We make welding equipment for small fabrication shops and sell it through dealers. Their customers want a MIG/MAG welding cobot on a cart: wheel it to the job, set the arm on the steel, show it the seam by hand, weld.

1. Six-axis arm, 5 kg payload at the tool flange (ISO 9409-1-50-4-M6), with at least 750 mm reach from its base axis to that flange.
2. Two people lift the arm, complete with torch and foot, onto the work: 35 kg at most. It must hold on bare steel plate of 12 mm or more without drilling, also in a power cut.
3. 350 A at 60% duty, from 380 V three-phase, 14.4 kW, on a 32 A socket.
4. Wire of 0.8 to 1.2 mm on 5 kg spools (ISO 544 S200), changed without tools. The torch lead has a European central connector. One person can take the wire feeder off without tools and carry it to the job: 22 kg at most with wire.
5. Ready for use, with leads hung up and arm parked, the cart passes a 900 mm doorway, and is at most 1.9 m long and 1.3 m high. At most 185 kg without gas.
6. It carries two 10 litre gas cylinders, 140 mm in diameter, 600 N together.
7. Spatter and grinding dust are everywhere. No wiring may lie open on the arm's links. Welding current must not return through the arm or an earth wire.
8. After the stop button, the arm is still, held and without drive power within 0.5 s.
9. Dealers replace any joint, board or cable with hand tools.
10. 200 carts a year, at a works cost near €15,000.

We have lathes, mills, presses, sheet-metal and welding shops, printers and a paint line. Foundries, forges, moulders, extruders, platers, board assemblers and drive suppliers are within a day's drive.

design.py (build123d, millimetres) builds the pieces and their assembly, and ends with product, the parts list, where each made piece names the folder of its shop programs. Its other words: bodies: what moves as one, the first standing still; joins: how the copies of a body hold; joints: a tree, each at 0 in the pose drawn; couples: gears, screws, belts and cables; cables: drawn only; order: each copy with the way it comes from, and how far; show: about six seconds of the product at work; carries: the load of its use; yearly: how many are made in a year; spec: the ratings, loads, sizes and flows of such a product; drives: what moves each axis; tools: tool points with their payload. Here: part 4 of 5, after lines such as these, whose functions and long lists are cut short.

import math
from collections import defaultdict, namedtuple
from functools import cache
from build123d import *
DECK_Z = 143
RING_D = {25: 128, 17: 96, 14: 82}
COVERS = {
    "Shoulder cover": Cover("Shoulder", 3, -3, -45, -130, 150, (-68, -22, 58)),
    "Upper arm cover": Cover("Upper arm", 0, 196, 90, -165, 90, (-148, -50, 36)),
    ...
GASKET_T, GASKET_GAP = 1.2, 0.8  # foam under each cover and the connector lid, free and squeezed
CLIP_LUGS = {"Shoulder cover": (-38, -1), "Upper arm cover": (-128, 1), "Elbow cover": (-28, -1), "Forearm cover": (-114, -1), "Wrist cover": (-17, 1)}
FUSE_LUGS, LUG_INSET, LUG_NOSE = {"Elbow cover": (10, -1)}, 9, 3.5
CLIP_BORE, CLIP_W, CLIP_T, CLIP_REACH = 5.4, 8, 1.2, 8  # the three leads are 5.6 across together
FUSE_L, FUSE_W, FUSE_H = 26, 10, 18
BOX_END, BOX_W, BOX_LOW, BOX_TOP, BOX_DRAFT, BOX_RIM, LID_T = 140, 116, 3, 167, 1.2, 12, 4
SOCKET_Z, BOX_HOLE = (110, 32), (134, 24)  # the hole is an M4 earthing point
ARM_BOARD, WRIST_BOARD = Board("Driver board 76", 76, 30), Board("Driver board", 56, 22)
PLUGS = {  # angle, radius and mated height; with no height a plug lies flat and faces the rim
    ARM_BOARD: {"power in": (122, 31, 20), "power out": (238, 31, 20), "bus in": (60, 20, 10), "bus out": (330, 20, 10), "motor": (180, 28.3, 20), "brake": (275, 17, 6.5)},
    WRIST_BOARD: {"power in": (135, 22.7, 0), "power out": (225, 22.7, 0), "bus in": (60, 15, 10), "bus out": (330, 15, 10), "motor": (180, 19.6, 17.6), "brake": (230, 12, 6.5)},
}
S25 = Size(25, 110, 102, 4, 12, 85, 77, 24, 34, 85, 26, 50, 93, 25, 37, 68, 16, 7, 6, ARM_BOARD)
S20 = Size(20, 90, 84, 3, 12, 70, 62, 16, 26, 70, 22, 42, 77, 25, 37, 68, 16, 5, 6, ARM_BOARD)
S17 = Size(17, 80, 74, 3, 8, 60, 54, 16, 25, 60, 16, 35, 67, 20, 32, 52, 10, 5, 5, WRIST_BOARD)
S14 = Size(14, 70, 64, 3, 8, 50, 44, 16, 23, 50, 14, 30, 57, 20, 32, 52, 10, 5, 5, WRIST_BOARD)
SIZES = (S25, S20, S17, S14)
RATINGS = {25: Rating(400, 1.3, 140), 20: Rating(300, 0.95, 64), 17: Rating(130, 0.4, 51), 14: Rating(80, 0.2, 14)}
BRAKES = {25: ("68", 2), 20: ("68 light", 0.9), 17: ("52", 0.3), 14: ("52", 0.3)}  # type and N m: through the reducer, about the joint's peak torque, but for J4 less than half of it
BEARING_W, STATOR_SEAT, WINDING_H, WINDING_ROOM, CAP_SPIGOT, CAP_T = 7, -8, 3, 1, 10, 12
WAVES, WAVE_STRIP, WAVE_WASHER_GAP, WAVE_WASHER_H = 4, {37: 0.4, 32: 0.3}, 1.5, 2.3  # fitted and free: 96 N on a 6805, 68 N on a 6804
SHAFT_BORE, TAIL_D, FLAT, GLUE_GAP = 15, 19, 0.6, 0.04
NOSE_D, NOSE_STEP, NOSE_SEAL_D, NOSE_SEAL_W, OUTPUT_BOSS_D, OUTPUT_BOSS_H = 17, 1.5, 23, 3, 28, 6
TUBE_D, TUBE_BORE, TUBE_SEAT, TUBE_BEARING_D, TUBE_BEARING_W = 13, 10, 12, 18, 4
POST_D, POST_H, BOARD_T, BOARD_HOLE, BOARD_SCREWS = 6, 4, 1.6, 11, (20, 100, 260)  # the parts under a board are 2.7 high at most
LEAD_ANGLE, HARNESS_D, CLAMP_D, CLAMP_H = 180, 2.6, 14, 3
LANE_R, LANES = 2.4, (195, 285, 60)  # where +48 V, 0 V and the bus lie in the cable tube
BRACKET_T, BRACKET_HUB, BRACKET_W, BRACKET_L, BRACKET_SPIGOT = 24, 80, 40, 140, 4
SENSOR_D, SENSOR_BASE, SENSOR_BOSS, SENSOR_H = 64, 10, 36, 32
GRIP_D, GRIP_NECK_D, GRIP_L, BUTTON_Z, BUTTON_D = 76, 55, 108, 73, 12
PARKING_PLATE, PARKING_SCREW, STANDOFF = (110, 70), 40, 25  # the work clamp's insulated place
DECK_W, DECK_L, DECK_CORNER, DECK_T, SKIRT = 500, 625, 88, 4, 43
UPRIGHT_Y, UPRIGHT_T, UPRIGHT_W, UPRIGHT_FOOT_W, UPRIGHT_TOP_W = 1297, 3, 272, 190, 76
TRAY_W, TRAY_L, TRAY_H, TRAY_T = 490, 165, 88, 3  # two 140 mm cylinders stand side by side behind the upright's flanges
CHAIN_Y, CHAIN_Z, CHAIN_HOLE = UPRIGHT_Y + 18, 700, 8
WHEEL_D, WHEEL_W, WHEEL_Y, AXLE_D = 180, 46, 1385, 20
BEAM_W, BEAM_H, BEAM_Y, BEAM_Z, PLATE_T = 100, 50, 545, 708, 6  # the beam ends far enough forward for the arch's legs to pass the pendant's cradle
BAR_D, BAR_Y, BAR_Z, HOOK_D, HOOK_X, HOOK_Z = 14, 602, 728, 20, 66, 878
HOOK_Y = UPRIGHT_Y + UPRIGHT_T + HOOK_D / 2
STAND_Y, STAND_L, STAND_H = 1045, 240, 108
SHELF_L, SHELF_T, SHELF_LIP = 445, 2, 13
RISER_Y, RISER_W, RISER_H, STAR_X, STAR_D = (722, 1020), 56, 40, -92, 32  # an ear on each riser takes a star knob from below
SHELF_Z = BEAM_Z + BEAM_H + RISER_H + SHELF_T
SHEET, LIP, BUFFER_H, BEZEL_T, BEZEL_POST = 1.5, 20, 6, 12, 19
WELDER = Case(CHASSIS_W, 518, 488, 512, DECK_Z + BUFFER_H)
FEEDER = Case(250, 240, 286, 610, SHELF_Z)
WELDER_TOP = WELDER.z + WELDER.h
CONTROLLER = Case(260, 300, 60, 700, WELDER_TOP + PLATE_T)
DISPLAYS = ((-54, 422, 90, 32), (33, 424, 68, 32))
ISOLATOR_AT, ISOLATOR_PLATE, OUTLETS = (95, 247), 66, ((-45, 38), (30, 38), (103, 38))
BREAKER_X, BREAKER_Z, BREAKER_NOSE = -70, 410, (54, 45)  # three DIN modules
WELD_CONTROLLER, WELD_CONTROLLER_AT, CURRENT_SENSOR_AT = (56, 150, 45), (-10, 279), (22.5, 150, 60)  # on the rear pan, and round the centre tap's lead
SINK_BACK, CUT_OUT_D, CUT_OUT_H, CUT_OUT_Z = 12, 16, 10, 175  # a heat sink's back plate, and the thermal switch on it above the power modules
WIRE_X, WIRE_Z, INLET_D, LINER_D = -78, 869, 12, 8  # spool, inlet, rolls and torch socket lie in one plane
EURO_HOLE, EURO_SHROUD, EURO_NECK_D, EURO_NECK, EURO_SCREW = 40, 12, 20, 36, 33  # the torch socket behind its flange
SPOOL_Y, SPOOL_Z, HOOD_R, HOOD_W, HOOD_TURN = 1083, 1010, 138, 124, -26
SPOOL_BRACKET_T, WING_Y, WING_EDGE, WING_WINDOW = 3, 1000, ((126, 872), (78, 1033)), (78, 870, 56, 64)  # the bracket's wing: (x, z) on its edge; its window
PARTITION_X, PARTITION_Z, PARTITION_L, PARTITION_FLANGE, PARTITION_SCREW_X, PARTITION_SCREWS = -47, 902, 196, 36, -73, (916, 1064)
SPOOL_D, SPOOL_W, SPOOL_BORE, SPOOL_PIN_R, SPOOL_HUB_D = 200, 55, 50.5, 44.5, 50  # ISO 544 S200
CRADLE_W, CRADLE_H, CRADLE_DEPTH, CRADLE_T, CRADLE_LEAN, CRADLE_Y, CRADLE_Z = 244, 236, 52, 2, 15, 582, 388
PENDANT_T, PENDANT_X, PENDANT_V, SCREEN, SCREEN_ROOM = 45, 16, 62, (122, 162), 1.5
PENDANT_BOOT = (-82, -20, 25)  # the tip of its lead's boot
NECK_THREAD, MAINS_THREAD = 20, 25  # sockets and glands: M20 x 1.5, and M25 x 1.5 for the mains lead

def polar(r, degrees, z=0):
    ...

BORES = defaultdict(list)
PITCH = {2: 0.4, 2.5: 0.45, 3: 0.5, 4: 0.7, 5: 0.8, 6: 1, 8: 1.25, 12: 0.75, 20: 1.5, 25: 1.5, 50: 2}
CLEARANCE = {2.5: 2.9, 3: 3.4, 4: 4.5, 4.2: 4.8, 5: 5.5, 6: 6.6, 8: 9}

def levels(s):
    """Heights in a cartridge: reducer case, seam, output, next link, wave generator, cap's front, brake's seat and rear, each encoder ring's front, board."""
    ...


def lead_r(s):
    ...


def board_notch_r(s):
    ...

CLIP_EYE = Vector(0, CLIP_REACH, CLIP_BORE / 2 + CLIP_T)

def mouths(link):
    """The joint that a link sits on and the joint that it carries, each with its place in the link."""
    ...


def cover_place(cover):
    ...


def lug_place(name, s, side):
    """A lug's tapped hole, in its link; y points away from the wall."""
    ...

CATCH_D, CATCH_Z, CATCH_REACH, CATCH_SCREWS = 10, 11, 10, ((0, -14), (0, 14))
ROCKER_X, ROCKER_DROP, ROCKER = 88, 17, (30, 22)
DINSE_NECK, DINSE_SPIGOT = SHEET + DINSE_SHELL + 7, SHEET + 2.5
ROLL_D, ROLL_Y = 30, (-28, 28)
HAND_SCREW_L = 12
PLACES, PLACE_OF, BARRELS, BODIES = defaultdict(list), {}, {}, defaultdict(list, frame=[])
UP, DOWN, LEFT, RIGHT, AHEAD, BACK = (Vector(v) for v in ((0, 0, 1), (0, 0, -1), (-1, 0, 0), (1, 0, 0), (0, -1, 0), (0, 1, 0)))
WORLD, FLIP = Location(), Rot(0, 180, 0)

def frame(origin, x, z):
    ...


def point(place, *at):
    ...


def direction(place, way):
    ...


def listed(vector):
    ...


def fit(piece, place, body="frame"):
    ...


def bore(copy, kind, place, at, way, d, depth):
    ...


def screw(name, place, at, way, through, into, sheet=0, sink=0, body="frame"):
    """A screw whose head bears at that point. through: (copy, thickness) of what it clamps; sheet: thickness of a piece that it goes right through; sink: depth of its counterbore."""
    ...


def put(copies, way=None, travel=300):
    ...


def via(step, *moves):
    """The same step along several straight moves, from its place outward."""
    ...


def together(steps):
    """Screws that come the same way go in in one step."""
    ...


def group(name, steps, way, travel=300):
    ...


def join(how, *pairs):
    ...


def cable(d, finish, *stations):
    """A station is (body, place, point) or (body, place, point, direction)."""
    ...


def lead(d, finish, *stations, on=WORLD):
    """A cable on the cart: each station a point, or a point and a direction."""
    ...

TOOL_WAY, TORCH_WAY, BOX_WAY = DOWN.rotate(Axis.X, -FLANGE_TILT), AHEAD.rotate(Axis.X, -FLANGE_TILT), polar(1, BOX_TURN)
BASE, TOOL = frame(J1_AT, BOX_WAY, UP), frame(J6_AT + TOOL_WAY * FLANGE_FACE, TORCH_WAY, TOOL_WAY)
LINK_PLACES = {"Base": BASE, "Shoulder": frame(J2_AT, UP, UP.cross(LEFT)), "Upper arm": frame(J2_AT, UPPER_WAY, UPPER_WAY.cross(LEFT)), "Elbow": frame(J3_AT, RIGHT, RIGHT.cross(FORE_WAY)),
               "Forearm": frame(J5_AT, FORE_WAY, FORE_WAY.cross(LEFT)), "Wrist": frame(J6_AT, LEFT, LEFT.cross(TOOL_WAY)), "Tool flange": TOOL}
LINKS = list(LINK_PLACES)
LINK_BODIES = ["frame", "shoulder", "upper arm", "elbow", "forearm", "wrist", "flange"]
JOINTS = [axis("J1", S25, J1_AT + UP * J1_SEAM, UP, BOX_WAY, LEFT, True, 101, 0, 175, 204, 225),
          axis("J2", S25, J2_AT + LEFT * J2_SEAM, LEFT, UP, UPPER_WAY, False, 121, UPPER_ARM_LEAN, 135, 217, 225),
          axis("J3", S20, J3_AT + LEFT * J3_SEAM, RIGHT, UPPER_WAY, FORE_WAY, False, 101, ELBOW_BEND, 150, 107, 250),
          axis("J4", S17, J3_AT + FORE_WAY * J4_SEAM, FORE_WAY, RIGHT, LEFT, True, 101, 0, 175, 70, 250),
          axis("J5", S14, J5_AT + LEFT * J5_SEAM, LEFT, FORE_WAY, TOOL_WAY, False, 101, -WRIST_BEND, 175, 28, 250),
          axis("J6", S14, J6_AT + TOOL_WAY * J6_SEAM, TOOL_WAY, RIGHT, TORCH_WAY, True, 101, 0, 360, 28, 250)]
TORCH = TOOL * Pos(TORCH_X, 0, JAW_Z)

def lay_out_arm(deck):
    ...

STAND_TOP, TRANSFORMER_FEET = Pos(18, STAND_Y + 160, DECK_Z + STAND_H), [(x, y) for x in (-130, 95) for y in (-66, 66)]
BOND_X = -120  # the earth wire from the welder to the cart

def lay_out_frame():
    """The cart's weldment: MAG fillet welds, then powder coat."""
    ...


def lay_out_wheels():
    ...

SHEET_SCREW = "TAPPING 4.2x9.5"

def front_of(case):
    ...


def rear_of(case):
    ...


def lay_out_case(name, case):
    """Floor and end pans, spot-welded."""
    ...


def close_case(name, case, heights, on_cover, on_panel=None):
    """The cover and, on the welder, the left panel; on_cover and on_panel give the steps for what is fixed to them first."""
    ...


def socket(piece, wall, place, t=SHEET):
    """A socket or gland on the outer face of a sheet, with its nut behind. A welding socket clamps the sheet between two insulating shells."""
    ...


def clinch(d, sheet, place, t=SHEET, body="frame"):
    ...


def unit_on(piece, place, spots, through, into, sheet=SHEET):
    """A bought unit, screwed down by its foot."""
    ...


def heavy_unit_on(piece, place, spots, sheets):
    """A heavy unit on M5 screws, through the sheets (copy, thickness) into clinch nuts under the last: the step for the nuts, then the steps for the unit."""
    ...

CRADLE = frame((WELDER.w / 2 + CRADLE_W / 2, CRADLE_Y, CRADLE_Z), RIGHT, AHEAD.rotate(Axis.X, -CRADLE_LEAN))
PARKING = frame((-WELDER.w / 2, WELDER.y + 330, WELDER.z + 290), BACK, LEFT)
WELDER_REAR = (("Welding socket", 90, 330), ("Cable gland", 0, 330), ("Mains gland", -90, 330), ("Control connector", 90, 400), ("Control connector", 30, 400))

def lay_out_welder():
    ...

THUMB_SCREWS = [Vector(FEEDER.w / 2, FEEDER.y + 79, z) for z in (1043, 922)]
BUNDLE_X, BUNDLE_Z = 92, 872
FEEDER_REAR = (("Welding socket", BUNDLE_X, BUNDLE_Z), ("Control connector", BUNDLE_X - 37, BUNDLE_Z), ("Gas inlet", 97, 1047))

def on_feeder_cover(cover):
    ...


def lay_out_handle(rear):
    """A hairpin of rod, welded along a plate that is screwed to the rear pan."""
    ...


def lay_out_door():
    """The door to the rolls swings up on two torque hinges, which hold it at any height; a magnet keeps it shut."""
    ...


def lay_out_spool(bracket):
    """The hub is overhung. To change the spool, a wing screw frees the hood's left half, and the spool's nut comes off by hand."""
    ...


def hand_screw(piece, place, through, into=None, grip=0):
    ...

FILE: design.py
def lay_out_feeder():
    """A unit of its own, with its spool. With the two star knobs under its left edge out, it is carried to the work by its handle."""
    shelf = fit("Shelf", Pos(0, FEEDER.y - 4 + SHELF_L / 2, SHELF_Z) * FLIP)
    floor, front, rear, case = lay_out_case("Feeder", FEEDER)
    bracket = fit("Spool bracket", frame((WIRE_X + HOOD_W / 2, WING_Y, SHELF_Z), BACK, RIGHT))
    join("weld", (floor, shelf), (bracket, shelf))
    drive = Pos(WIRE_X, FEEDER.y + 125, FEEDER.z + SHEET)
    nuts, fitting = heavy_unit_on("Wire drive", drive, [(x, side * y) for x, y in ((-14, 52), (40, 70)) for side in (-1, 1)], [(floor, SHEET), (shelf, SHELF_T)])
    fitting[0]["put"] += [fit("Feed roll", frame((WIRE_X, drive.position.Y + y, WIRE_Z + side * (ROLL_D / 2 + 0.5)), BACK, RIGHT)) for y in ROLL_Y for side in (-1, 1)]
    front_nut, rear_nut = (clinch(6, sheet, Pos(STAR_X, y, z), t) for sheet, y, z, t in zip((floor, shelf), RISER_Y, (SHELF_Z + SHEET, SHELF_Z), (SHEET, SHELF_T)))
    bench = [put(shelf), nuts, rear_nut, *group("feeder case", [case[0], front_nut, *case[1:]], UP, 100), put(bracket, UP, 30), *lay_out_handle(rear)]
    outlet = front_of(FEEDER) * Pos(WIRE_X, WIRE_Z - FEEDER.z, 0)
    torch_socket, torch_flange = fit("Torch socket", outlet), fit("Torch flange", outlet)
    catch, ears = Pos(SHEET + CATCH_REACH - FEEDER.w / 2, FEEDER.y + FEEDER.l / 2, FEEDER.z + SHEET), [outlet * Pos(side * EURO_SCREW, 0, 0) for side in (-1, 1)]
    grommet = fit("Wire grommet", rear_of(FEEDER) * Pos(-WIRE_X, WIRE_Z - FEEDER.z, 0))
    for sheet, copy, d in ((front, torch_flange, EURO_HOLE), (rear, grommet, INLET_D)):
        bore(sheet, "drill", PLACE_OF[copy], (0, 0, 0), DOWN, d, SHEET)
    bore(floor, "drill", catch, (-CATCH_REACH, 0, CATCH_Z), RIGHT, CATCH_D, SHEET)
    join("press", (grommet, rear))
    catch_in, catch_screws = unit_on("Door catch", catch, CATCH_SCREWS, [(floor, SHEET)], shelf, SHELF_T)
    bench += [via(together([clinch(5, front, ear * Pos(0, 0, -SHEET) * FLIP) for ear in ears]), BACK * 30, UP * 300), put([torch_flange, torch_socket], AHEAD, 40),
              together([screw("ISO4762 M5x10", ear, (0, 0, 5), DOWN, [(torch_flange, 5)], None) for ear in ears]), put(grommet, BACK, 20), via(catch_in, RIGHT * 6, UP * 300), catch_screws]
    for piece, x, z in FEEDER_REAR:
        bench += socket(piece, rear, rear_of(FEEDER) * Pos(-x, z - FEEDER.z, 0))
    bench += fitting + unit_on("Gas valve", Pos(BUNDLE_X - 4, FEEDER.y + 195, FEEDER.z + SHEET) * Rot(0, 0, 90), ((0, -26), (0, 26)), [(floor, SHEET)], shelf, SHELF_T)
    partition = fit("Feeder partition", frame((PARTITION_X, FEEDER.y + SHEET, PARTITION_Z), BACK, RIGHT))
    bench += [via(put(partition), BACK * LIP, UP * 300), together([screw(SHEET_SCREW, WORLD, (PARTITION_SCREW_X, FEEDER.y, z), BACK, [(front, SHEET)], partition, SHEET) for z in PARTITION_SCREWS])]
    bench += close_case("Feeder", FEEDER, (16, FEEDER.h - 16), on_feeder_cover) + [put([fit("Thumb screw", frame(at, UP, RIGHT)) for at in THUMB_SCREWS], RIGHT, 20),
              screw(SHEET_SCREW, WORLD, (PARTITION_X + 12, FEEDER.y + PARTITION_L - 20, FEEDER.z + FEEDER.h), DOWN, [("Feeder cover-1", SHEET)], partition, SHEET)]
    knobs = [hand_screw("Star knob", Pos(STAR_X, y, SHELF_Z - SHELF_T - DECK_T) * FLIP, through) for y, through in zip(RISER_Y, ([("Shelf riser-1", DECK_T), (shelf, SHELF_T)], [("Shelf riser-2", DECK_T)]))]
    return group("feeder", bench + lay_out_spool(bracket), UP, 100) + [via(together(knobs), DOWN * 24, LEFT * 100), *lay_out_door()]


PENDANT = CRADLE * Pos(PENDANT_X, PENDANT_V, CRADLE_T)
MAINS_PLUG = frame((-80, WHEEL_Y - 10, (WHEEL_D + AXLE_D) / 2 + TRAY_T + 32), BACK, LEFT)  # stowed in the rear tray
WORK_CLAMP = PARKING * Pos(0, 0, STANDOFF + PLATE_T)  # stowed on the welder's left


def lay_out_pendant():
    cradle, wing = "Pendant cradle-1", frame((-WELDER.w / 2, CRADLE_Y + 78, CRADLE_Z), RIGHT, AHEAD)
    holder, face = fit("Lead holder", wing), PENDANT * Pos(0, 0, PENDANT_T)
    rests = []
    for a, b, share in ((Vector(-87, 0), Vector(-20, 10), 0.33), (Vector(-20, 10), Vector(91, -4), 0.68)):  # under the pendant's lower edge
        at = a + (b - a) * share + (b - a).normalized().cross(UP) * 10
        rests.append(fit("Pendant rest", PENDANT * Pos(at)))
        bore(cradle, "drill", PENDANT, at, DOWN, CLEARANCE[5], CRADLE_T)
    nuts = [fit("ISO7040 M5", PLACE_OF[rest] * Pos(0, 0, -CRADLE_T) * FLIP) for rest in rests]
    unit = [fit("Pendant", PENDANT), fit("Pendant keypad", PENDANT), fit("Pendant screen", face * Pos(-2, 106, 0)), fit("Stop collar", face * Pos(58, 228, 0)), fit("Stop button", face * Pos(58, 228, 0)),
            fit("Key switch", face * Pos(18, 227, 0)), *[fit("Round key", face * Pos(-80, y, 0)) for y in (56, 70, 84, 98, 124, 138, 152, 166)], fit("Round key", face * Pos(70, 22, 0)),
            *[fit("Jog key", face * Pos(73, y, 0)) for y in (54, 68, 94, 108, 122, 136, 150, 164)]]
    join("rests", (unit[0], cradle), *[(unit[0], rest) for rest in rests])
    transformer, mains_plug, work_clamp = fit("Control transformer", STAND_TOP), fit("Mains plug", MAINS_PLUG), fit("Work clamp", WORK_CLAMP)
    join("rests", (mains_plug, "Rear tray-1"))
    join("magnet", (work_clamp, "Parking plate-1"))
    return [put(rests, direction(CRADLE, UP), 20), put(nuts, direction(CRADLE, DOWN), 20), put(unit, direction(CRADLE, BACK), 220),
            put(holder, LEFT, 30), together([screw(SHEET_SCREW, wing, (-CRADLE_T, v, 30), RIGHT, [(holder, CRADLE_T)], "Welder panel-1", SHEET) for v in (30, 206)]),
            put(transformer, RIGHT, 350), together([screw("ISO4762 M6x10", STAND_TOP, (x, y, 3), DOWN, [(transformer, 3)], None) for x, y in TRANSFORMER_FEET]),
            put(mains_plug, UP, 120), put(work_clamp, LEFT, 30)]


ORDER = lay_out_frame() + lay_out_wheels() + lay_out_welder() + lay_out_feeder() + lay_out_pendant() + lay_out_arm("Deck-1")


# ---- Electrics
# 380 V 3-phase, 25 A: plug -> gland -> circuit breaker -> isolator -> inverter -> main transformer -> output rectifier.
#   The isolator also feeds the control transformer. The mains' earth has an M6 stud of its own on the rear pan. From four more studs on the welder's case,
#   one wire each goes to its cover, its panel, the cart's frame, and the transformer and controller. The feeder holds no mains, and has no earth wire (IEC 60974-5).
# 31.5 V, 350 A, on 50 mm2: rectifier -> rear socket -> orange bundle -> torch socket -> torch -> arc -> work clamp -> work lead -> front socket -> choke -> current sensor -> centre tap.
# 220 V, 7 A: control transformer -> controller's rocker switch -> servo supply and motion computer.
# 48 V, 25 A peak: servo supply -> the safety relay's two contactors -> brake chopper -> power connector -> driver boards J1 to J3 -> wrist fuse, 10 A -> boards J4 to J6.
#   Above 52 V the chopper puts the braking resistor across the rail: 2.2 ohm take 1.2 kW, and hard cycling returns 60 W on average. Its thermal switch stops the arm.
#   Each board drives its motor (three leads), switches its 24 V brake (two leads) and reads its dual encoder (board header).
#   J1 to J3 take 12 A rated and 26 A peak a phase, on the large board with 2.5 mm2 leads; J4 to J6 take 3.6 and 9 A at most, on the small board with 0.5 mm2.
# 24 V, 3 A: the motion computer's supply -> fuse block -> pendant (fuse 1 A) and bus. The 48 V reaches no core of the bus.
#   The two supplies share their 0 V, so the heavy lead takes most of the return, and the bus's 0 V core 1.5 A at most.
#   The bus has six cores of 0.14 mm2: the logic's 24 V (0.6 A, fuse 1 A), 0 V (fuse 2 A), the CAN pair, GATE (0.2 A, fuse 0.5 A) and COIL (1.5 A, fuse 2 A).
#   It runs through the same boards to the force sensor and the enable button; the motion computer and the sensor each end the CAN pair with 120 ohm.
# The pendant's stop button and enabling switch open the safety relay, which times a category 1 stop (IEC 60204-1), whatever the firmware does:
#   at once it cuts the arc and calls the motors to a halt, which takes J2 0.2 s; at 0.3 s it cuts COIL, and all six brakes close while the motors still hold;
#   at 0.4 s it cuts the 48 V and GATE, which alone feeds the gate drivers. It does not reset while a cut line still has voltage. An unswitched motor gives 44 V at most.
#   To free the arm without drive power, the pendant's key and enabling switch put the 24 V on COIL, and a jog key lets go that axis's brake.
# 24 V, 6 A: inverter's auxiliary supply -> fan and weld controller. This takes its settings from the control panel or the robot, reads the current sensor and the
#   voltage at the sockets, and sets the inverter's pulse width. Through the orange bundle it drives the feed motor (1.5 to 20 m/min) and switches the gas valve.
#   A thermal switch on each heat sink opens at 85 C (IEC 60974-1). The two lie in series with the gate drive's enable: the arc ends, the robot is told, and the fan runs on.
# Gas, 15 to 20 l/min: the user's cylinder -> blue hose -> orange bundle -> white hose -> gas inlet -> valve -> torch socket -> nozzle.
RUBBER, RED, GREY, EARTH, SLEEVE = "black rubber", "red rubber", "grey rubber", "green and yellow rubber", "#d9821a rubber"
# The harness is fine-stranded FEP cores: +48 V, 0 V and the bus. One plug of each is made up after threading.
# Each lead is gripped on both sides of its joint: by the grommet of the board that it leaves, and by a clip on the next link, ahead of its plug.
# It twists only between the two, over the tube and a turn of slack.
HARNESS = (("power", RED, 2.3), ("power", RUBBER, -2.3), ("bus", GREY, 0))  # plug, finish, and place in the plug
# The way through a link, as far as its clip: a point, or a turn of slack that climbs from z0 to z1
Turn = namedtuple("Turn", "x y r first sweep z0 z1")
LINK_WAYS = {"Shoulder": [(-44, -9, 3), Turn(-11, -41, 13, 90, -180, 4, -20)], "Upper arm": [(7, 180, 0), (45, 204, 12)], "Elbow": [(-55, 3, 6), Turn(-6, -14, 20, 90, -180, 14, -10)],
             "Forearm": [(-178, -6, 4), Turn(-140, 0, 18, 270, 360, 8, -8)], "Wrist": [(-10, -1, -17), (-4, -18, -21), (-12, -31, -14), (-19, -33, 6)]}
# From the clip on, the points on the way to the power plug and to the bus plug, where they need any
PLUG_WAYS = {("Upper arm", "power"): [(270, 214, 22), (312, 229, 22)], ("Upper arm", "bus"): [(270, 215, 17), (335, 229, 12)],
             ("Elbow", "power"): [(8, 32, -21)], ("Elbow", "bus"): [(13, 32, -21)], ("Wrist", "power"): [(17, -8, 22)], ("Wrist", "bus"): [(0, -10, 19)],
             ("Forearm", "power"): [(-52, -8, -24), (-37, -29, -20)], ("Forearm", "bus"): [(-50, -8, -18), (-30, -30, -11), (-4, -34, -10)]}


def on_board(k, r, angle, lift):
    return polar(r, angle, levels(JOINTS[k].size).board - BOARD_T - lift)


def from_plug(k, name, pin):
    """From a pad of joint k's board out through its mated plug: (point, direction)."""
    angle, r, high = PLUGS[JOINTS[k].size.board][name]
    out, pad = polar(1, angle), on_board(k, r, angle, 0 if high else HARNESS_D / 2) + polar(pin, angle + 90)
    return [(pad, DOWN), (pad + DOWN * high, DOWN)] if high else [(pad, out), (pad + out * 6, out), (pad + out * 11 + DOWN * 5, DOWN)]


def into_plug(k, name, pin):
    return [(LINK_BODIES[k], JOINTS[k].place, at, -way) for at, way in from_plug(k, name, pin)[::-1]]


def through_joint(k, kind, pin, lane):
    """From the board's outgoing plug, round into the clamp, and through the cable tube into the next link."""
    joint, way = JOINTS[k], from_plug(k, f"{kind} out", pin)
    start = way[-1][0]
    end = polar(LANE_R, lane, start.Z)
    way += [((start + end) / 2 + DOWN * min((end - start).length / 2, 9), end - start), (end, UP), (on_board(k, LANE_R, lane, -8), UP)]
    mouth = polar(LANE_R, lane, levels(joint.size).link_face + OUTPUT_BOSS_H + 2)
    return [(LINK_BODIES[k], joint.place, *station) for station in way] + [(LINK_BODIES[k + 1], joint.place, mouth, UP)]


def on_lug(link, spots):
    """The middle of the leads at a link's clip or fuse, and the way that they run."""
    name = f"{link} cover"
    along = direction(cover_place(COVERS[name]), RIGHT)
    return point(lug_place(name, *spots[name]), CLIP_EYE), along * math.copysign(1, along.X)


def in_link(link, *stations):
    return [(LINK_BODIES[LINKS.index(link)], LINK_PLACES[link], *station) for station in stations]


def through_link(link, lane):
    """Through the slack and the clip, as the lead at that angle in the bundle of three."""
    middle, (eye, along) = [], on_lug(link, CLIP_LUGS)
    for step in LINK_WAYS[link]:
        if isinstance(step, Turn):
            shares = [90 * k / abs(step.sweep) for k in range(abs(step.sweep) // 90 + 1)]
            middle += [polar(step.r, step.first + step.sweep * share, step.z0 + (step.z1 - step.z0) * share) + Vector(step.x, step.y) for share in shares]
        else:
            middle.append(Vector(step))
    joint, place = mouths(link)[0]
    middle = [point(place, 0, 0, levels(joint.size).link_face + OUTPUT_BOSS_H), *middle, eye - along * CLIP_W]
    course = [(at, after - before) for before, at, after in zip(middle, middle[1:], middle[2:])] + [(eye + along * (side * CLIP_W / 2), along) for side in (-1, 1)]
    return in_link(link, *[(point(frame(at, way.cross(UP), way), polar(HARNESS_D / math.sqrt(3), lane)), way) for at, way in course])


def wire_joint(k):
    """Motor and brake: through the notches of brake, encoder and board, and round into their plugs."""
    s, z, large = JOINTS[k].size, levels(JOINTS[k].size), JOINTS[k].size.board is ARM_BOARD
    fixed = lambda *stations: [(LINK_BODIES[k], JOINTS[k].place, *station) for station in stations]
    d, pitch, (_, plug_r, high) = 2.6 if large else 1.6, 3.5 if large else 3, PLUGS[s.board]["motor"]
    for finish, lane, pin in (("brown rubber", 120, -pitch), (RUBBER, 0, 0), (GREY, 240, pitch)):
        aside, beside = polar(0.6 * d, lane), polar(pin, LEAD_ANGLE + 90)
        cable(d, finish, *fixed(*[(polar(lead_r(s), LEAD_ANGLE, height) + aside, DOWN) for height in (STATOR_SEAT - s.stator_h, z.rear - 2)], (on_board(k, board_notch_r(s), LEAD_ANGLE, 0) + aside, DOWN),
                                (on_board(k, plug_r + 6 * d, LEAD_ANGLE, high) + beside, DOWN), (on_board(k, plug_r + 3 * d, LEAD_ANGLE, high + 3 * d) + beside, polar(-1, LEAD_ANGLE))), *into_plug(k, "motor", pin))
    for finish, pin in ((RED, -0.5), (RUBBER, 0.5)):
        beside = polar(pin, LEAD_ANGLE + 90)
        cable(0.9, finish, *fixed((polar(s.brake / 2 - 1, LEAD_ANGLE, z.rear - s.brake_h / 2) + beside, DOWN), (on_board(k, s.board.d / 2, LEAD_ANGLE, 2) + beside, DOWN),
                                  (on_board(k, s.board.screw_r - 2, LEAD_ANGLE + 30, 12 + pin),)), *into_plug(k, "brake", pin))


def wire_arm():
    for n, ((kind, finish, pin), lane) in enumerate(zip(HARNESS, LANES)):
        z = (n - 1) * (HARNESS_D + 0.6)
        cable(HARNESS_D, finish, ("frame", BASE, (BOX_END - 6, z, SOCKET_Z[kind == "bus"]), LEFT), ("frame", BASE, (80, z, 32 + z)), ("frame", BASE, (25, 14 + z, 26 + z)), *into_plug(0, f"{kind} in", pin))
        for k, link in enumerate(LINKS[1:-1]):
            way, onward = through_joint(k, kind, pin, lane) + through_link(link, 90 + 120 * n), [(Vector(at) + UP * (pin * 0.6),) for at in PLUG_WAYS.get((link, kind), [])]
            if (link, finish) == ("Elbow", RED):  # 2.5 mm2 as far as the fuse, two cores of 0.5 mm2 from there on
                fuse, along = on_lug(link, FUSE_LUGS)
                cable(HARNESS_D, finish, *way, *in_link(link, (fuse - along * (FUSE_L / 2), along)))
                way, onward = [], [(fuse + along * (FUSE_L / 2), along)]
            cable(HARNESS_D, finish, *way, *in_link(link, *onward), *into_plug(k + 1, f"{kind} in", pin))
    under = TOOL * Pos(0, 0, BRACKET_T)  # in the grip, two turns of slack take J6's full turn each way
    coil = [("flange", under, polar(16, 90 * k, 54 - 1.6 * k), polar(1, 90 * k + 90)) for k in range(9)]
    cable(HARNESS_D, GREY, *through_joint(5, "bus", 0, LANES[2]), ("flange", under, (0, 0, 0), UP), ("flange", under, (0, 0, SENSOR_H + 6), UP), ("flange", under, (5, -12, 54), (1, -0.5, 0.2)),
          *coil, ("flange", under, polar(12, 50, SENSOR_H), DOWN))
    for y, finish in ((-1.5, RED), (1.5, RUBBER)):
        cable(1.2, finish, ("flange", under, (-9, y, SENSOR_H), UP), ("flange", under, (GRIP_NECK_D / 2 - 17.5, y, BUTTON_Z), RIGHT))
    for k in range(len(JOINTS)):
        wire_joint(k)


def tie(d, body, place, at, way):
    """A cable tie round a lead of that diameter."""
    hoop = place * Plane(at, z_dir=way).location
    cable(2.5, "white plastic", *[(body, hoop, polar(d / 2 + 1.3, a), polar(1, a + 90)) for a in range(0, 361, 60)])


def wire_torch():
    """The torch lead in its conduit, with its ties; the slack hangs in a loop beside the welder."""
    over_arm = [("flange", WORLD, (-128, -181, 803), (0, 0.2, 1)), ("flange", WORLD, (-128, -146, 871), (0, 0.66, 0.75)), ("forearm", WORLD, (-120, 33, 948), (0.05, 1, 0.18)),
                ("elbow", WORLD, (-96, 320, 955), (0.18, 1, -0.13)), ("frame", WORLD, (-47, 470, 893), (0.2, 0.6, -0.75))]
    slack = [Vector(at) for at in ((-50, 495, 818), (-115, 480, 765), (-180, 445, 705), (-225, 400, 540), (-250, 440, 410), (-305, 560, 355), (-355, 690, 450), (-325, 685, 625), (-235, 550, 740),
                                   (-160, 495, 815), (-105, 500, 862))]  # the loop is wide, so that the wire slides in its liner
    cable(36, "#141414 plastic", ("flange", TORCH, (0, 0, -22), DOWN), *over_arm, *[("frame", WORLD, at) for at in slack], ("frame", WORLD, (WIRE_X, FEEDER.y - 44, WIRE_Z), BACK))
    for station in (*over_arm, ("frame", WORLD, slack[3], slack[4] - slack[2])):
        tie(36, *station)
    rear = FEEDER.y + FEEDER.l
    liner = [(WIRE_X, rear + 24, WIRE_Z + 3, 0, -1, -0.25), (WIRE_X, rear, WIRE_Z, 0, -1, 0), (WIRE_X, FEEDER.y + 205, WIRE_Z, 0, -1, 0)]  # the grommet grips it; its mouth points at the winding's underside
    lead(LINER_D, "white plastic", *liner)
    lead(1, "copper", (WIRE_X, SPOOL_Y + 20, SPOOL_Z - 80, 0, -1, -0.25), *liner, (WIRE_X, 640, WIRE_Z, 0, -1, 0), (WIRE_X, FEEDER.y - 40, WIRE_Z, 0, -1, 0))


def hanging_coil(x0, x1, turns, y, top, wide, high):
    """Points of turns that hang over something, from x0 to x1."""
    count = 6 * turns
    return [(x0 + (x1 - x0) * k / count, y - wide * math.sin(math.radians(60 * k)), top - high + high * math.cos(math.radians(60 * k))) for k in range(count + 1)]


def standing_coil(r, d, turns):
    """Points of the slack that lets the arm be lifted off the cart; it stands on the deck, and begins and ends at its foot."""
    return [(40 - r * math.sin(math.radians(60 * k)), 400 + d * k / 6, DECK_Z + 64 - r * math.cos(math.radians(60 * k))) for k in range(6 * turns + 1)]


def from_lug(name):
    return (*BARRELS[name].position, *direction(BARRELS[name], RIGHT))


def to_lug(name):
    return (*BARRELS[name].position, *direction(BARRELS[name], LEFT))

def wire_cart():
    rear, top, floor = WELDER.y + WELDER.l, WELDER.z + 330, WELDER.z + SHEET
    controls = [(x, WELDER.z + z) for piece, x, z in WELDER_REAR if piece == "Control connector"]
    level, right = CONTROLLER.z + CONTROLLER.h / 2, CONTROLLER.w / 2
    lead(40, SLEEVE, (BUNDLE_X, FEEDER.y + FEEDER.l + 34, BUNDLE_Z, 0, 1, 0), (WING_WINDOW[0], WING_Y, WING_WINDOW[1], 0, 1, 0), (98, 1105, 818), (112, 1135, 716), (140, 1160, 595), (198, 1190, 528), (274, 1230, 544), (326, 1260, 637), (305, 1272, 790),
         *hanging_coil(248, 172, 2, HOOK_Y, HOOK_Z + 35, -52, 120)[:-1], (208, HOOK_Y, HOOK_Z + 35, 0, 1, 0), (272, 1356, 835), (332, 1335, 642), (360, 1330, 499), (368, 1310, 405), (322, 1270, 374), (212, 1190, 420), (130, 1135, 462), (90, rear + 34, top, 0, -1, 0))
    tie(40, "frame", WORLD, (212, 1190, 420), (-192, -135, 88))
    lead(14, RUBBER, (-90, rear + 28, top, 0, 1, 0), (-150, 1150, 440), (-165, 1330, 440), (-60, 1375, 620), (60, 1372, 830), (215, 1375, 872), (277, HOOK_Y, HOOK_Z + 23, 0, -1, 0), (300, 1280, 820), (352, 1315, 690), (350, 1345, 700),
         (310, 1342, 830), (285, HOOK_Y, HOOK_Z + 34, 0, -1, 0), (318, 1282, 800), (342, 1305, 690), (336, 1355, 720), (290, 1372, 840), (205, 1390, 858), (65, 1388, 812), (15, 1392, 560), (5, 1395, 300), (-15, 1380, 170), (*MAINS_PLUG.position, *LEFT))  # mains lead, 4 x 4 mm2: 30 A
    lead(14, RUBBER, (OUTLETS[0][0], WELDER.y - 34, WELDER.z + OUTLETS[0][1], 0, -1, 0), (-100, 445, 180), (-172, 468, 220), (-200, 531, 330), (-172, 558, 450), (-166, 590, 555),
         *hanging_coil(-166, -194, 2, CRADLE_Y + 78, CRADLE_Z + CRADLE_H + 9, -80, 150), (-198, 745, 575), (-202, 752, 400), (-202, 797, 345), (*point(WORK_CLAMP, 0, 32, 20), *direction(WORK_CLAMP, AHEAD)))  # work lead, 50 mm2: 360 A at 60%
    edge = UPRIGHT_W / 2  # the chain that goes round the gas cylinders hangs slack, hooked in both flanges
    lead(5, "zinc steel", (edge - 8, CHAIN_Y, CHAIN_Z, 1, 0, 0), (edge + 4, CHAIN_Y, CHAIN_Z, 1, 0, 0), (edge + 6, CHAIN_Y + 20, CHAIN_Z - 25), (90, CHAIN_Y + 22, 560), (0, CHAIN_Y + 22, 505, -1, 0, 0), (-90, CHAIN_Y + 22, 560),
         (-edge - 6, CHAIN_Y + 20, CHAIN_Z - 25), (-edge - 4, CHAIN_Y, CHAIN_Z, 1, 0, 0), (8 - edge, CHAIN_Y, CHAIN_Z, 1, 0, 0))
    lead(7, RUBBER, (controls[0][0], rear + 22, controls[0][1], 0, 1, 0), (112, 1115, 515), (140, 1142, 458))  # the bundle's control lead
    lead(7, RUBBER, (FEEDER_REAR[1][1], FEEDER.y + FEEDER.l + 22, BUNDLE_Z, 0, 1, 0), (BUNDLE_X - 8, 900, BUNDLE_Z, 1, 0.7, 0))
    _, gas_x, gas_z = FEEDER_REAR[2]
    lead(12, "white rubber", (gas_x, FEEDER.y + FEEDER.l + 22, gas_z, 0, 1, 0), (100, 926, 993, 0, 0, -1), (BUNDLE_X, 900, BUNDLE_Z + 14, -0.1, 0, -1))
    lead(12, "#2a5fa8 rubber", (150, 1160, 440), (185, 1260, 380), (180, 1345, 250), (165, 1365, 150), (120, 1385, 115), (60, 1400, 160), (120, 1420, 215), (160, 1410, 200))  # gas hose
    lead(9, RUBBER, (0, rear + 22, top, 0, 1, 0), (0, 1100, 440), (10, STAND_Y + 100, 360, 0, 1, 0))
    lead(8, RUBBER, (-40, STAND_Y + 150, DECK_Z + STAND_H + 150, 0, 0, 1), (50, 1135, 610), (185, 1030, level), (right + 22, CONTROLLER.y + 270, level, -1, 0, 0))
    lead(7, GREY, (right + 22, CONTROLLER.y + 225, level, 1, 0, 0), (205, 990, 640), (165, 1075, 605), (70, 1100, 575), (controls[1][0], rear + 22, controls[1][1], 0, -1, 0))  # arc, wire and gas commands
    back = lambda x, v, n=-14: tuple(point(CRADLE, x, v, n))
    lead(8, RUBBER, (right + 52, CONTROLLER.y + 36, level, 1, 0, 0), (260, 730, 660), back(105, 200, -22), back(142, 120, -25), back(95, 45, -28), back(20, 110, -34), back(95, 190, -38), back(132, 115, -42), back(92, 20, -30),
         (250, 615, 352), (190, 570, 335), (168, 552, 375), (*point(PENDANT, *PENDANT_BOOT), *direction(CRADLE, BACK)))
    for d, z, reach, lane, y in ((11, SOCKET_Z[0], 28, 0, CONTROLLER.y + 276), (7, SOCKET_Z[1], 22, 14, CONTROLLER.y + 24)):
        start = point(BASE, BOX_END + GASKET_GAP + LID_T + reach, 0, z)
        lead(d, RUBBER, (*start, *BOX_WAY), (172 - lane, 275, start.Z - 12), (158 - lane, 345, 215 - lane), (105, 388, 162 + lane), *standing_coil(57 - lane, d, 4), (-110, 446 - lane, 151), (-205 - lane, 535, 160), (-190 - 2 * lane, y - 40, 260), (-205 - 2 * lane, y, 600),
             (-right - reach, y, level, 1, 0, 0))
    lead(2, "steel", (*(THUMB_SCREWS[0] + RIGHT * 12), 0, 0, -1), (132, 700, 990), (132, 745, 1003), (132, 812, 968), (132, 750, 962), (*(THUMB_SCREWS[1] + RIGHT * 12), 0, -0.5, -1))  # lanyard
    # Inside the welder
    isolator = (ISOLATOR_AT[0], WELDER.y + 63, WELDER.z + ISOLATOR_AT[1])
    for k, finish in enumerate(("brown rubber", RUBBER, GREY)):
        pole = (BREAKER_X + 18 * (k - 1), rear - 40)
        lead(4.2, finish, (-90 + 4.4 * (k - 1), rear - 10, top, 0, -1, 0), (*pole, WELDER.z + BREAKER_Z - 40, 0, 0, 1))
        lead(4.2, finish, (*pole, WELDER.z + BREAKER_Z + 40, 0, 0, 1), (pole[0] + 10, rear - 75, WELDER_TOP - 22), (60, 800, top + 6 * k), (isolator[0] + 8 * (k - 1), isolator[1], isolator[2] + 12, 0, -1, 0))
        lead(4.2, finish, (isolator[0] + 8 * (k - 1), isolator[1], isolator[2] - 12, 0, 1, 0), (10, 680, floor + 220 - 6 * k), (-68, WELDER.y + 228, floor + 225 - 8 * k, 0, 1, 0))
    lead(4.2, EARTH, (-90, rear - 10, top - 6, 0, -1, 0), (-98, 975, top + 8), (-114, 990, top + 38), (BOND_X, 1018, top + 15), to_lug("mains"))  # with slack, so that it is the last core to tear
    lead(3, EARTH, from_lug("to panel"), (-136, 992, floor + 45), to_lug("panel"))
    lead(3, EARTH, from_lug("to cover"), (-130, 888, floor + 40), (-132, 870, 440), (-110, 790, 590), to_lug("cover"))
    lead(3, EARTH, from_lug("to controller"), (-128, 938, floor + 40), (-122, 945, 420), (-60, 965, top - 6), (0, rear - 9, top - 5, 0, 1, 0))  # on through the control transformer
    lead(3, EARTH, from_lug("to frame"), to_lug("frame"))
    unit_y, sensor = rear - SHEET - WELD_CONTROLLER[2], Vector(CURRENT_SENSOR_AT) + (0, WELDER.y, floor + 28)  # the weld controller's face, and the sensor's top
    for x, z in controls:
        lead(5, GREY, (x, rear - 9, z, 0, -1, 0), (0.8 * x, unit_y + 6, z - 35), (x / 2 + 8, unit_y + 10, WELDER.z + WELD_CONTROLLER_AT[1] + WELD_CONTROLLER[0] / 2, 0, 0, -1))
    lead(4, GREY, (-30, unit_y, 425, 0, -1, 0), (-30, 948, floor + 242, 0, 0, -1))  # the inverter's gate drive
    for unit, *way in (("Inverter-1", (-100, 880, floor + 182), (-92, 950, floor + 205), (-82, 968, floor + 245), (-78, unit_y, 412, 0, 1, 0)),
                       ("Output rectifier-1", (96, 856, floor + 205), (60, 905, floor + 250), (40, unit_y, 412, 0, 1, 0))):  # two cores from each thermal switch
        lead(3, "white rubber", (*point(PLACE_OF[unit], -SINK_BACK - CUT_OUT_H, 0, CUT_OUT_Z), *direction(PLACE_OF[unit], LEFT)), *way)
    lead(5, GREY, (0, unit_y, 440, 0, -1, 0), (-4, 780, 450), (-45, 620, 500), (-60, WELDER.y + 14, 530, 0, -1, 0))  # 24 V and data for the control panel
    lead(3, GREY, (10, unit_y, 415, 0, -1, 0), (14, 760, 400), (34, 668, 330), (*sensor, *DOWN))
    lead(2, RED, (55, unit_y, 440, 0, -1, 0), (68, 968, 458), (81, rear - DINSE_NECK, top, 0, 1, 0))  # the two leads that sense the voltage
    lead(2, RUBBER, (25, unit_y, 415, 0, -1, 0), (30, 740, 405), (40, 590, 290), (OUTLETS[1][0], WELDER.y + DINSE_NECK, WELDER.z + OUTLETS[1][1] + 9, 0, -1, 0))
    lead(7, GREY, (isolator[0] - 18, isolator[1], isolator[2], 0, 1, 0), (40, 760, 440), (8, 960, top), (0, rear - 9, top, 0, 1, 0))
    for x in (-88, -80):
        lead(6, RUBBER, (x, WELDER.y + 238, floor + 132, 0, -1, 0), (x + 12, WELDER.y + 205, floor + 85, 0, -1, 0))
    for step in (0, 14):  # each half of the secondary carries 250 A, on 35 mm2
        lead(12, RUBBER, (-38 - step, WELDER.y + 110, floor + 104, 0, 0, 1), (25, WELDER.y + 140, floor + 172 + step, 1, 0.6, 0), (81 + step, WELDER.y + 238, floor + 135, 0, 1, 0))
    lead(14, RUBBER, (0, WELDER.y + 150, floor + 60, 1, 0, 0), (45, WELDER.y + 150, floor + 60, 1, 0, 0))
    outlets = [(x, WELDER.y + DINSE_NECK, WELDER.z + z, 0, -1, 0) for x, z in OUTLETS]  # two for the work, and a second positive one
    lead(14, RUBBER, (72, WELDER.y + 100, floor + 70, 0, -1, 0), (10, WELDER.y + 62, floor + 62), outlets[0])
    lead(14, RUBBER, (80, WELDER.y + 100, floor + 38, 0, -1, 0), outlets[1])
    lead(14, RED, (92, WELDER.y + 238, floor + 62, 0, -1, 0), (130, WELDER.y + 180, floor + 60), (130, WELDER.y + 95, floor + 45), outlets[2])
    lead(14, RED, (90, WELDER.y + 393, floor + 155, 0, 0, 1), (90, 945, top - 30), (90, rear - DINSE_NECK, top, 0, 1, 0))
    for x, finish in ((-72, RED), (-68, RUBBER)):
        lead(2, finish, (x, 960, floor + 241, 0, 1, 0), (x, rear - SHEET - 50, floor + 237, 0, 1, 0))  # fan
        lead(2, finish, (x + 20, 950, floor + 242, 0, 0, 1), (x + 20, unit_y, 420, 0, 1, 0))  # weld controller


def wire_controller():
    """From the middle of its front, and from its underside."""
    on, right, left = Pos(0, CONTROLLER.y, CONTROLLER.z), CONTROLLER.w / 2 - 9, 10 - CONTROLLER.w / 2
    lead(2.5, EARTH, (*point(on, right, 270, 25), *LEFT), to_lug("controller"))
    lead(2.5, EARTH, from_lug("to lid"), tuple(point(on, 40, 290, 30)), (*point(on, -20, 290, 53), *LEFT), to_lug("lid"))
    for d, finish, *stations in (
            (4, RUBBER, (right, 270, 32, -1, 0, 0), (98, 260, 47), (82, 200, 52), (82, 100, 51), (ROCKER_X + 6, 20, 38, 0, -1, 0)),  # 220 V to the rocker switch
            (4, RUBBER, (ROCKER_X - 8, 20, 39, 0, 1, 0), (50, 50, 48), (-20, 70, 45.5, -1, 0, -1)),  # on to the servo supply
            (3, RUBBER, (ROCKER_X - 8, 20, 27, 0, 1, 0), (ROCKER_X - 8, 40, 27, 0, 1, 0)),  # and to the computer
            (5, RED, (-11.5, 230, 30, 1, 0, 0), (-3, 230, 30, 1, 0, 0)),  # 48 V to the contactors
            (3, RUBBER, (-11.5, 130, 20, 1, 0, 0), (-3, 130, 20, 1, 0, 0)),  # the two supplies' 0 V
            (5, RED, (-3, 271, 24, -1, 0, 0), (-28, 277, 24, -1, 0, 0)),  # on to the chopper
            (5, RED, (-88, 281, 30, -1, 0, 0), (left, 276, 30, -1, 0, 0)),  # and to the power connector
            (4, "white rubber", (-28, 282, 40, 1, 0, 0), (-7, 256, 48, 0, -1, 0), (-7, 190, 44, 0, -1, -0.2), (22, 168, 26), (103, 168, 10, 1, 0, 0)),  # chopper to resistor and thermal switch
            (3, RED, (70, 150, 24, 0, 1, 0), (84, 220, 24, 0, 1, 0)),  # 24 V to the fuses
            (3, RED, (73, 250, 25, -1, 0, 0), (67, 250, 25, -1, 0, 0)),  # GATE and COIL, from their fuses to the relay
            (3, RED, (10, 185, 42, 0, -1, 0), (4, 60, 42), (-30, 28, 38), (left, 24, 34, -1, 0, 0)),  # and on to the bus connector
            (3, RED, (78, 220, 34, 0, -1, 0), (66, 170, 44), (14, 90, 41), (-8, 30, 38), (left, 22, 30, -1, 0, 0)),  # the bus's fused 24 V and 0 V
            (3, RED, (90, 220, 34, 0, -1, 0), (76, 150, 42), (74, 90, 42), (92, 44, 42), (right, 36, 34, 1, 0, 0)),  # the pendant's fused 24 V
            (3, GREY, (10, 40, 24, 0, -1, 0), (-20, 22, 24), (left, 24, 26, -1, 0, 0)),  # CAN
            (3, GREY, (45, 150, 30, 0, 1, 0), (45, 185, 30, 0, 1, 0)),  # the relay's call to halt
            (3, GREY, (right, 36, 30, -1, 0, 0), (86, 40, 41), (62, 90, 42), (55, 185, 40, 0, 1, 0)),  # stop button and enabling switch
            (3, GREY, (right, 36, 26, -1, 0, 0), (87, 48, 20, -1, 0, 0)),  # the pendant's data
            (3, GREY, (80, 150, 18, 0, 1, 0), (94, 205, 20), (right, 225, 27, 1, 0, 0)),  # commands to the welder
            (3, GREY, (67, 200, 44, 1, 0, 0), (right, 225, 33, 1, 0, 0))):  # the arc's enabling contact
        lead(d, finish, *stations, on=on)


def wire_feeder():
    rear, (_, plug_x, plug_z), (_, gas_x, gas_z) = FEEDER.y + FEEDER.l, *FEEDER_REAR[1:]
    neck, valve_top = WIRE_X + EURO_NECK_D / 2, FEEDER.z + SHEET + 50
    lead(14, RED, (BUNDLE_X, rear - DINSE_NECK, BUNDLE_Z, 0, -1, 0), (78, 735, 900, -0.3, -1, 0), (15, 648, 882), (neck, FEEDER.y + 24, WIRE_Z, -1, 0, 0))  # 50 mm2, as the other welding leads
    for step, finish in ((0, RED), (3, RUBBER)):
        lead(2.5, finish, (plug_x - 3, rear - 9, plug_z + step, 0, -1, 0), (64, 790, 864 + step), (108, 762, 862 + step), (WIRE_X + 165, FEEDER.y + 125, 857 + step, -1, 0, 0))
        lead(2, finish, (plug_x + 3, rear - 9, plug_z - step, 0, -1, 0), (76, FEEDER.y + 205 - step, valve_top, 0, 0, -1))
    lead(6, "#2a5fa8 rubber", (gas_x, rear - 9, gas_z, 0, -1, 0), (88, 805, gas_z - 45), (76, FEEDER.y + 194, valve_top, 0, 0, -1))
    lead(6, "#2a5fa8 rubber", (BUNDLE_X - 24, FEEDER.y + 195, 835, -1, 0, 0), (20, 792, 870), (5, 735, 912), (-20, 655, 900), (neck - 3, FEEDER.y + 32, WIRE_Z + 7, -1, 0, -0.8))


wire_arm()
wire_torch()
wire_cart()
wire_controller()
wire_feeder()

# ---- Pieces
WHITE, BLACK, ALUMINIUM, STEEL = "#f3ece8 paint", "#1c1c1e paint", "aluminium", "steel"
PIECES = {}


def made(names, material, finish):
    for name in names:
        PIECES[name] = {"folder": name.lower().replace(" ", "_"), "material": material, "finish": finish}


def bought(title, *parts):
    """A unit and its parts: (name, material, finish, grams)."""
    for name, material, finish, grams in parts:
        threads = [{"male": False, "d": b.d, "pitch": PITCH[b.d], "from": listed(b.at), "to": listed(b.at + b.way * b.depth)} for b in BORES[name] if b.kind in ("tap", "thread")]
        PIECES[name] = {"bought": title, "material": material, "finish": finish, "grams": grams} | ({"threads": threads} if threads else {})


def threaded(name, male, d, z0, z1):
    PIECES[name]["threads"] = [{"male": male, "d": d, "pitch": PITCH[d], "from": [0, 0, z0], "to": [0, 0, z1]}]


made(LINKS[:-1], "aluminium A356", WHITE)  # heat-treated to T6 before they are machined, a step that the plans leave out
made(COVERS, "PC-ABS", WHITE)
made(["Forearm cover", "Drag grip"], "PA12", WHITE)  # both have undercuts
made(["Spool hood"], "ABS", "#18181a plastic")
made([f"{piece} {s.name}" for s in SIZES for piece in ("Motor housing", "Rear cap", "Output flange")], "aluminium 6061-T6", ALUMINIUM)
made([f"Cable tube {s.name}" for s in SIZES], "stainless steel 304", "stainless steel")
made([f"Rotor shaft {s.name}" for s in SIZES], "alloy steel 42CrMo4", STEEL)
made([f"Red ring {size}" for size in RING_D], "aluminium 6061-T6", "#d8231c paint")
made(["Foot plate", "Torch bracket", "Clamp body", "Clamp cap"], "aluminium 6061-T6", ALUMINIUM)
made(["Connector lid"], "aluminium 5052-H32", WHITE)
made(["Tool flange"], "stainless steel 303", "stainless steel")
made(["Insulating sleeve", "Insulating pad"], "phenolic laminate", "#8a4a22 plastic")
made([ARM_BOARD.name, WRIST_BOARD.name], "FR4", "green plastic")
made(["Deck", "Floor plate", "Rail", "Caster seat", "Rear tray", "Axle", "Upright", "Stand", "Beam", "Beam cap", "Handlebar", "Cable hook", "Shelf riser", "Shelf", "Arch", "Arch leg", "Spool bracket",
      "Keeper plate", "Carrying handle", "Handle plate", "Controller foot", "Cradle brace", "Lead holder", "Upright head", "Parking plate"], "mild steel S235", BLACK)
made([f"{case} {piece}" for case in ("Welder", "Feeder") for piece in ("floor", "front", "rear", "cover", "panel")]
     + ["Feeder partition", "Welder grille", "Controller tray", "Controller cover", "Pendant cradle"], "steel DC01", BLACK)
made(["Welder bezel"], "acetal (POM)", "#18181a plastic")
# Every machine screw and set screw without a lock nut goes in with medium thread locker, and each dowel with retaining compound. Tapping screws have flat ends.
# A machine screw that passes through plastic (the covers, the isolator's plate, the spool hood) has a dry nylon patch instead: the liquid cracks ABS and PC-ABS.
PIECES |= {name: {"bought": name} | ({"finish": "blackened steel"} if name[:7] in ("TAPPING", "ISO4762", "ISO7045") else {}) for name in PLACES if name.split()[0].startswith(("ISO", "TAPPING", "CLINCH"))}
PIECES["ISO7380 M8x10"]["finish"] = "stainless steel"
for s, reducer, stator, magnets in ((S25, 1300, 520, 130), (S20, 780, 300, 70), (S17, 550, 170, 45), (S14, 380, 100, 22)):
    watts, torque, _ = RATINGS[s.name]
    bought(f"strain wave reducer size {s.name}, hollow, with crossed-roller bearing, {'101:1 or 121:1' if s is S25 else '101:1'}", (f"Flexspline {s.name}", "steel", STEEL, round(reducer * 0.47)),
           (f"Circular spline {s.name}", "steel", STEEL, round(reducer * 0.42)), (f"Wave generator {s.name}", "steel", STEEL, round(reducer * 0.11)), (f"Output seal {s.name}", "rubber NBR", "black rubber", 4))
    bought(f"frameless motor {s.stator} x {s.stator_h}, 48 V {watts} W, {torque} N m, to 5000 rpm", (f"Stator {s.name}", "steel", "copper", stator), (f"Magnet rotor {s.name}", "steel", "dark grey paint", magnets))
for s, grams in ((S25, 300), (S20, 280), (S14, 100)):
    name, torque = BRAKES[s.name]
    bought(f"spring-applied brake {name}, 24 V 6 W, {torque} N m", (f"Brake {name}", "steel", "blackened steel", grams), (f"Brake disc {name}", "steel", STEEL, grams // 10))
for s, series, grams in ((S25, 6805, 75), (S14, 6804, 36)):
    PIECES |= {f"{part} ring {series}": {"bought": f"BEARING {series}"} for part in ("Inner", "Outer")}
    bought(f"shaft seal {s.shaft} x {s.shaft + 7} x 4", (f"Shaft seal {s.shaft}", "rubber NBR", "black rubber", 3))
    bought(f"wave washer for a {s.bearing} bearing, {WAVES} waves", (f"Wave washer {series}", "spring steel", STEEL, 0.8))
    PIECES[f"Wave washer {series}"]["flexible"] = True
    bought(f"dual absolute encoder {s.brake}, 5 V, 17 and 19 bit, which keeps its own zero", (f"Encoder {s.brake}", "aluminium", "blackened steel", grams))
    bought(f"magnetic code ring, bore {TAIL_D} with a flat, for the {s.brake} size", (f"Motor ring {s.brake}", "steel", STEEL, 10))
    bought(f"magnetic code ring, bore {TUBE_SEAT}, for the {s.brake} size", (f"Output ring {s.brake}", "steel", STEEL, 14))
bought("switchable permanent magnet, 3 kN, with detent", ("Magnet", "steel", "#b9b2a2 paint", 950), ("Magnet cap", "ABS", "#e8b414 plastic", 30), ("Magnet handle", "steel", "black plastic", 190))
bought("sealed ball bearing 6701, 12 x 18 x 4", ("Tube bearing", "steel", STEEL, 1.8), ("Tube bearing ring", "steel", STEEL, 1.2))
bought("shaft seal 17 x 23 x 3", ("Nose seal", "rubber NBR", "black rubber", 1.3))
bought("self-adhesive thermal gap pad, 3 W/m K, insulating", ("Heat pad", "silicone", "#7fa6c8 rubber", 1.4))
for name in [*(f"{cover} gasket" for cover in COVERS), "Lid gasket"]:
    bought(f"polyurethane sealing foam, dispensed in place as the {name.lower()}", (name, "foam", "grey rubber", 1))
bought("insulating shoulder bush M5, glass epoxy", ("Insulating bush", "FR4", "#c9c39a plastic", 0.3))
bought("grommet 8 x 12", ("Wire grommet", "rubber EPDM", "black rubber", 1))
bought("grommet sleeve 6 x 5", ("Lead grommet", "silicone", "black rubber", 0.2))
bought("grommet sleeve 7 x 6", ("Lead grommet 7", "silicone", "black rubber", 0.2))
bought("split strain-relief grommet for three leads and an 11 mm hole", ("Cable clamp", "rubber EPDM", "black rubber", 0.6))
bought("P-clip 5.4 for an M3 screw", ("Harness clip", "PA6", "white plastic", 0.5))
bought("in-line holder with a mini blade fuse 58 V 10 A", ("Wrist fuse", "PA6", "black plastic", 6))
bought("earth lug M4 for 2.5 mm2, with toothed and plain washer", ("Earth lug", "copper", "zinc steel", 2))
bought("earth lug M6 for 4 mm2, with toothed and plain washer", ("Mains earth lug", "copper", "zinc steel", 5))
bought("standoff insulator 25 x 25 with two M5 inserts", ("Standoff insulator", "PBT-GF30", "#8a2a22 plastic", 20))
bought("ribbed plug for 40 x 40 tube", ("Tube plug", "HDPE", "black plastic", 7))
bought("six-axis force sensor, 24 V, with CAN terminator and a moulded-in lead", ("Force sensor", "aluminium", ALUMINIUM, 150))
bought("lit push button 12 mm, 24 V", ("Enable button", "steel", "blackened steel", 8))
bought("lock nut M12 x 0.75", ("Button nut", "brass", "brass", 1))
bought("air-cooled MIG torch 350 A", ("Torch body", "rubber", "black rubber", 300), ("Torch nut", "brass", "#e8b414 paint", 35), ("Torch neck", "copper", "black rubber", 220),
       ("Gas diffuser", "brass", "brass", 30), ("Contact tip", "copper", "copper", 12), ("Nozzle", "copper", "#d9bfa8 paint", 45))
bought("swivel caster 75 mm with brake, 100 kg", ("Caster plate", "steel", "zinc steel", 130), ("Caster fork", "steel", BLACK, 200),
       ("Caster hub", "PP", "#cfcac2 plastic", 40), ("Caster tyre", "TPU", "black rubber", 60))
bought("cart wheel 180 x 46, plain bore 20", ("Wheel rim", "PP", "black plastic", 250), ("Wheel tyre", "rubber", "black rubber", 450))
bought("large washer ISO 7093 M8", ("Axle washer", "steel", "zinc steel", 6))
bought("hand grip for a 14 mm bar", ("Hand grip", "rubber", "black rubber", 45))
bought("spacer foot 30 x 6", ("Welder buffer", "PA6", "black plastic", 5))
bought("rubber buffer 20 x 30 with M5 stud", ("Pendant rest", "steel", "black rubber", 14))  # only its stud is steel
bought("welder control panel 24 V with displays, lamps, keys and three encoders", ("Panel board", "FR4", "green plastic", 260), *[(f"Display {w}", "PC", "#8d8780 plastic", 25) for _, _, w, _ in DISPLAYS],
       ("Panel key", "ABS", "#dcd6cc plastic", 2), ("Panel lamp", "PC", "#6b4038 plastic", 0.1))
bought("MIG weld controller 24 V: voltage and current regulator with over-temperature input, speed control for an 80 W feed motor, valve driver and robot interface", ("Weld controller", "aluminium", ALUMINIUM, 450))
bought("Hall current sensor 500 A, 22 mm window", ("Current sensor", "PBT-GF30", "#2a5fa8 plastic", 120))
bought("control knob 30 for a 6 mm flatted shaft, with spring clip", ("Knob", "ABS", "black plastic", 7), ("Knob cap", "ABS", "#f0521e plastic", 1))
bought("rotary isolator 3-pole 400 V 40 A", ("Isolator", "PA6", "grey plastic", 180))
bought("isolator legend plate 66", ("Isolator plate", "ABS", "#e8a81e plastic", 25))
bought("isolator handle", ("Isolator handle", "ABS", "#d8201c plastic", 25))
bought("welding socket 35-50, 400 A, with its plug or blanking cap", ("Welding socket", "brass", "black rubber", 100), ("Socket insulator", "PA6", "black plastic", 9))
bought("rear insulating shell of a 35-50 panel mount", ("Socket shell", "PA6", "black plastic", 5))
bought("circuit breaker 3-pole 400 V D25, in its panel bracket", ("Circuit breaker", "PA6", "grey plastic", 420))
bought("mains plug IEC 60309, 400 V 32 A, three poles and earth", ("Mains plug", "PA6", "#c8201c plastic", 250))
bought("work clamp 350 A with a switchable permanent magnet", ("Work clamp", "steel", "zinc steel", 600))
bought("round control connector 7-pole, keyed", ("Control connector", "brass", "chrome", 45))
bought("gas bulkhead fitting M20 with two hose tails", ("Gas inlet", "brass", "brass", 55))
bought("cable gland M20, for leads of 6 to 12 mm", ("Cable gland", "PA6", "black plastic", 12))
bought("cable gland M25 with strain relief, for leads of 13 to 18 mm", ("Mains gland", "PA6", "black plastic", 22))
bought("lock nut M25 x 1.5", ("Mains gland nut", "brass", "brass", 16))
bought("round power connector 48 V 30 A, keyed", ("Power connector", "brass", "chrome", 90))
bought("round bus connector 12-pole, keyed", ("Bus connector", "brass", "chrome", 55))
bought("pendant connector 24-pole, keyed", ("Pendant connector", "zinc", "zinc steel", 180))
bought("lock nut M20 x 1.5", ("Panel nut", "brass", "brass", 10))
bought("rocker switch 2-pole 250 V 16 A", ("Rocker switch", "PA6", "#d8481c plastic", 14))
bought("fan 24 V 30 W", ("Fan", "PBT-GF30", "black plastic", 750))
bought("IGBT inverter stack 380 V 14 kW with rectifier, capacitors, heat sink and 85 C thermal switch", ("Inverter", "aluminium", ALUMINIUM, 7500))
bought("output diode stack 350 A on heat sink, with 85 C thermal switch", ("Output rectifier", "aluminium", ALUMINIUM, 4500))
bought("high-frequency transformer 14 kVA, ferrite, 140 W loss", ("Main transformer", "copper", "#c9b23a plastic", 5500))
bought("output choke 350 A", ("Output choke", "copper", "copper", 3500))
bought("isolating transformer 380 to 220 V 1.5 kVA, fused, in its case", ("Control transformer", "steel", "#d9cfc8 paint", 15000))
bought("power supply 48 V 1200 W, fused, with fan", ("Servo supply", "aluminium", ALUMINIUM, 1600))
bought("motion computer with CAN terminator and a 24 V 100 W supply", ("Motion computer", "aluminium", "dark grey paint", 600))
bought("two-channel safety relay with instant contacts, contacts delayed 0.3 and 0.4 s, and two delayed 48 V 30 A contactors", ("Safety relay", "PA6", "#e8c414 plastic", 500))
bought("fuse block with five miniature fuses: 0.5, 1, 1, 2 and 2 A", ("Fuse block", "PA6", "grey plastic", 45))
bought("brake chopper 48 V 25 A, on at 52 V", ("Brake chopper", "aluminium", ALUMINIUM, 90))
bought("braking resistor 2.2 ohm 80 W, aluminium-housed, with thermal switch", ("Braking resistor", "aluminium", ALUMINIUM, 200))
bought("four-roll wire drive with gear motor 24 V 80 W, on an insulating foot", ("Wire drive", "aluminium", ALUMINIUM, 2600), ("Feed roll", "steel", STEEL, 65))
bought("gas solenoid valve 24 V 6 W", ("Gas valve", "brass", "brass", 160))
bought("European central torch connector with its insulating flange", ("Torch socket", "brass", "black plastic", 240), ("Torch flange", "PA6", "black plastic", 45))
bought("handle grip 24 x 150 for a 14 mm bar", ("Handle grip", "rubber", "black rubber", 50))
bought("star knob DIN 6336, 32 with an M6 x 12 steel stud", ("Star knob", "steel", "black plastic", 16))
bought("knurled thumb screw M4", ("Thumb screw", "steel", "stainless steel", 28))
bought("wing screw DIN 316 M6 x 12", ("Wing screw", "steel", "zinc steel", 9))
bought("torque hinge 36 x 40, 1 N m", ("Hinge leaf", "zinc", "black plastic", 16), ("Hinge wing", "zinc", "black plastic", 12))
bought("pull knob 22 with M4 insert", ("Door knob", "PA6", "black plastic", 6))
bought("magnetic catch 15 N, on a screwed foot", ("Door catch", "PA6", "black plastic", 7))
bought("spool hub with friction brake", ("Spool spindle", "steel", "zinc steel", 300), ("Spool hub", "PA6", "black plastic", 120))
bought("spool nut M50 x 2", ("Spool nut", "PA6", "black plastic", 30))
bought("welding wire 1.0, 5 kg on an S200 spool", ("Wire spool", "steel", "#d8d2cc plastic", 5300))
bought("teach pendant 8 inch, 24 V, with stop button, key switch and enabling switch", ("Pendant", "PC-ABS", "#4a4640 plastic", 760), ("Pendant keypad", "PET", "#2a78d0 plastic", 20), ("Pendant screen", "glass", "#b9ada3 plastic", 90),
       ("Stop collar", "ABS", "#e8b414 plastic", 2), ("Stop button", "ABS", "#ee3a24 plastic", 15), ("Key switch", "steel", "black plastic", 15), ("Round key", "PET", "white plastic", 0.2), ("Jog key", "PET", "white plastic", 0.2))
CONNECTORS = {name: (*size, NECK_THREAD) for name, *size in (("Power connector", 40, 28, 10), ("Bus connector", 32, 22, 10), ("Pendant connector", 44, 52, 9), ("Cable gland", 31, 22, 9),
                                                             ("Control connector", 30, 22, 9), ("Gas inlet", 28, 22, 9))} | {"Mains gland": (38, 28, 10, MAINS_THREAD)}
for name, (_, _, neck, thread) in CONNECTORS.items():
    threaded(name, True, thread, 0, -neck)
threaded("Welding socket", True, NECK_THREAD, -DINSE_SPIGOT, -DINSE_NECK)
threaded("Wing screw", True, 6, 0, -HAND_SCREW_L)
threaded("Star knob", True, 6, 0, -HAND_SCREW_L)
threaded("Panel nut", False, NECK_THREAD, 0, 5)
threaded("Mains gland nut", False, MAINS_THREAD, 0, 5)
threaded("Enable button", True, BUTTON_D, 0, -17)
threaded("Button nut", False, BUTTON_D, 0, 2.5)
threaded("Thumb screw", True, 4, 0, -8)
threaded("Pendant rest", True, 5, 0, -10)
threaded("Spool hub", True, SPOOL_HUB_D, -SPOOL_W / 2, -50)
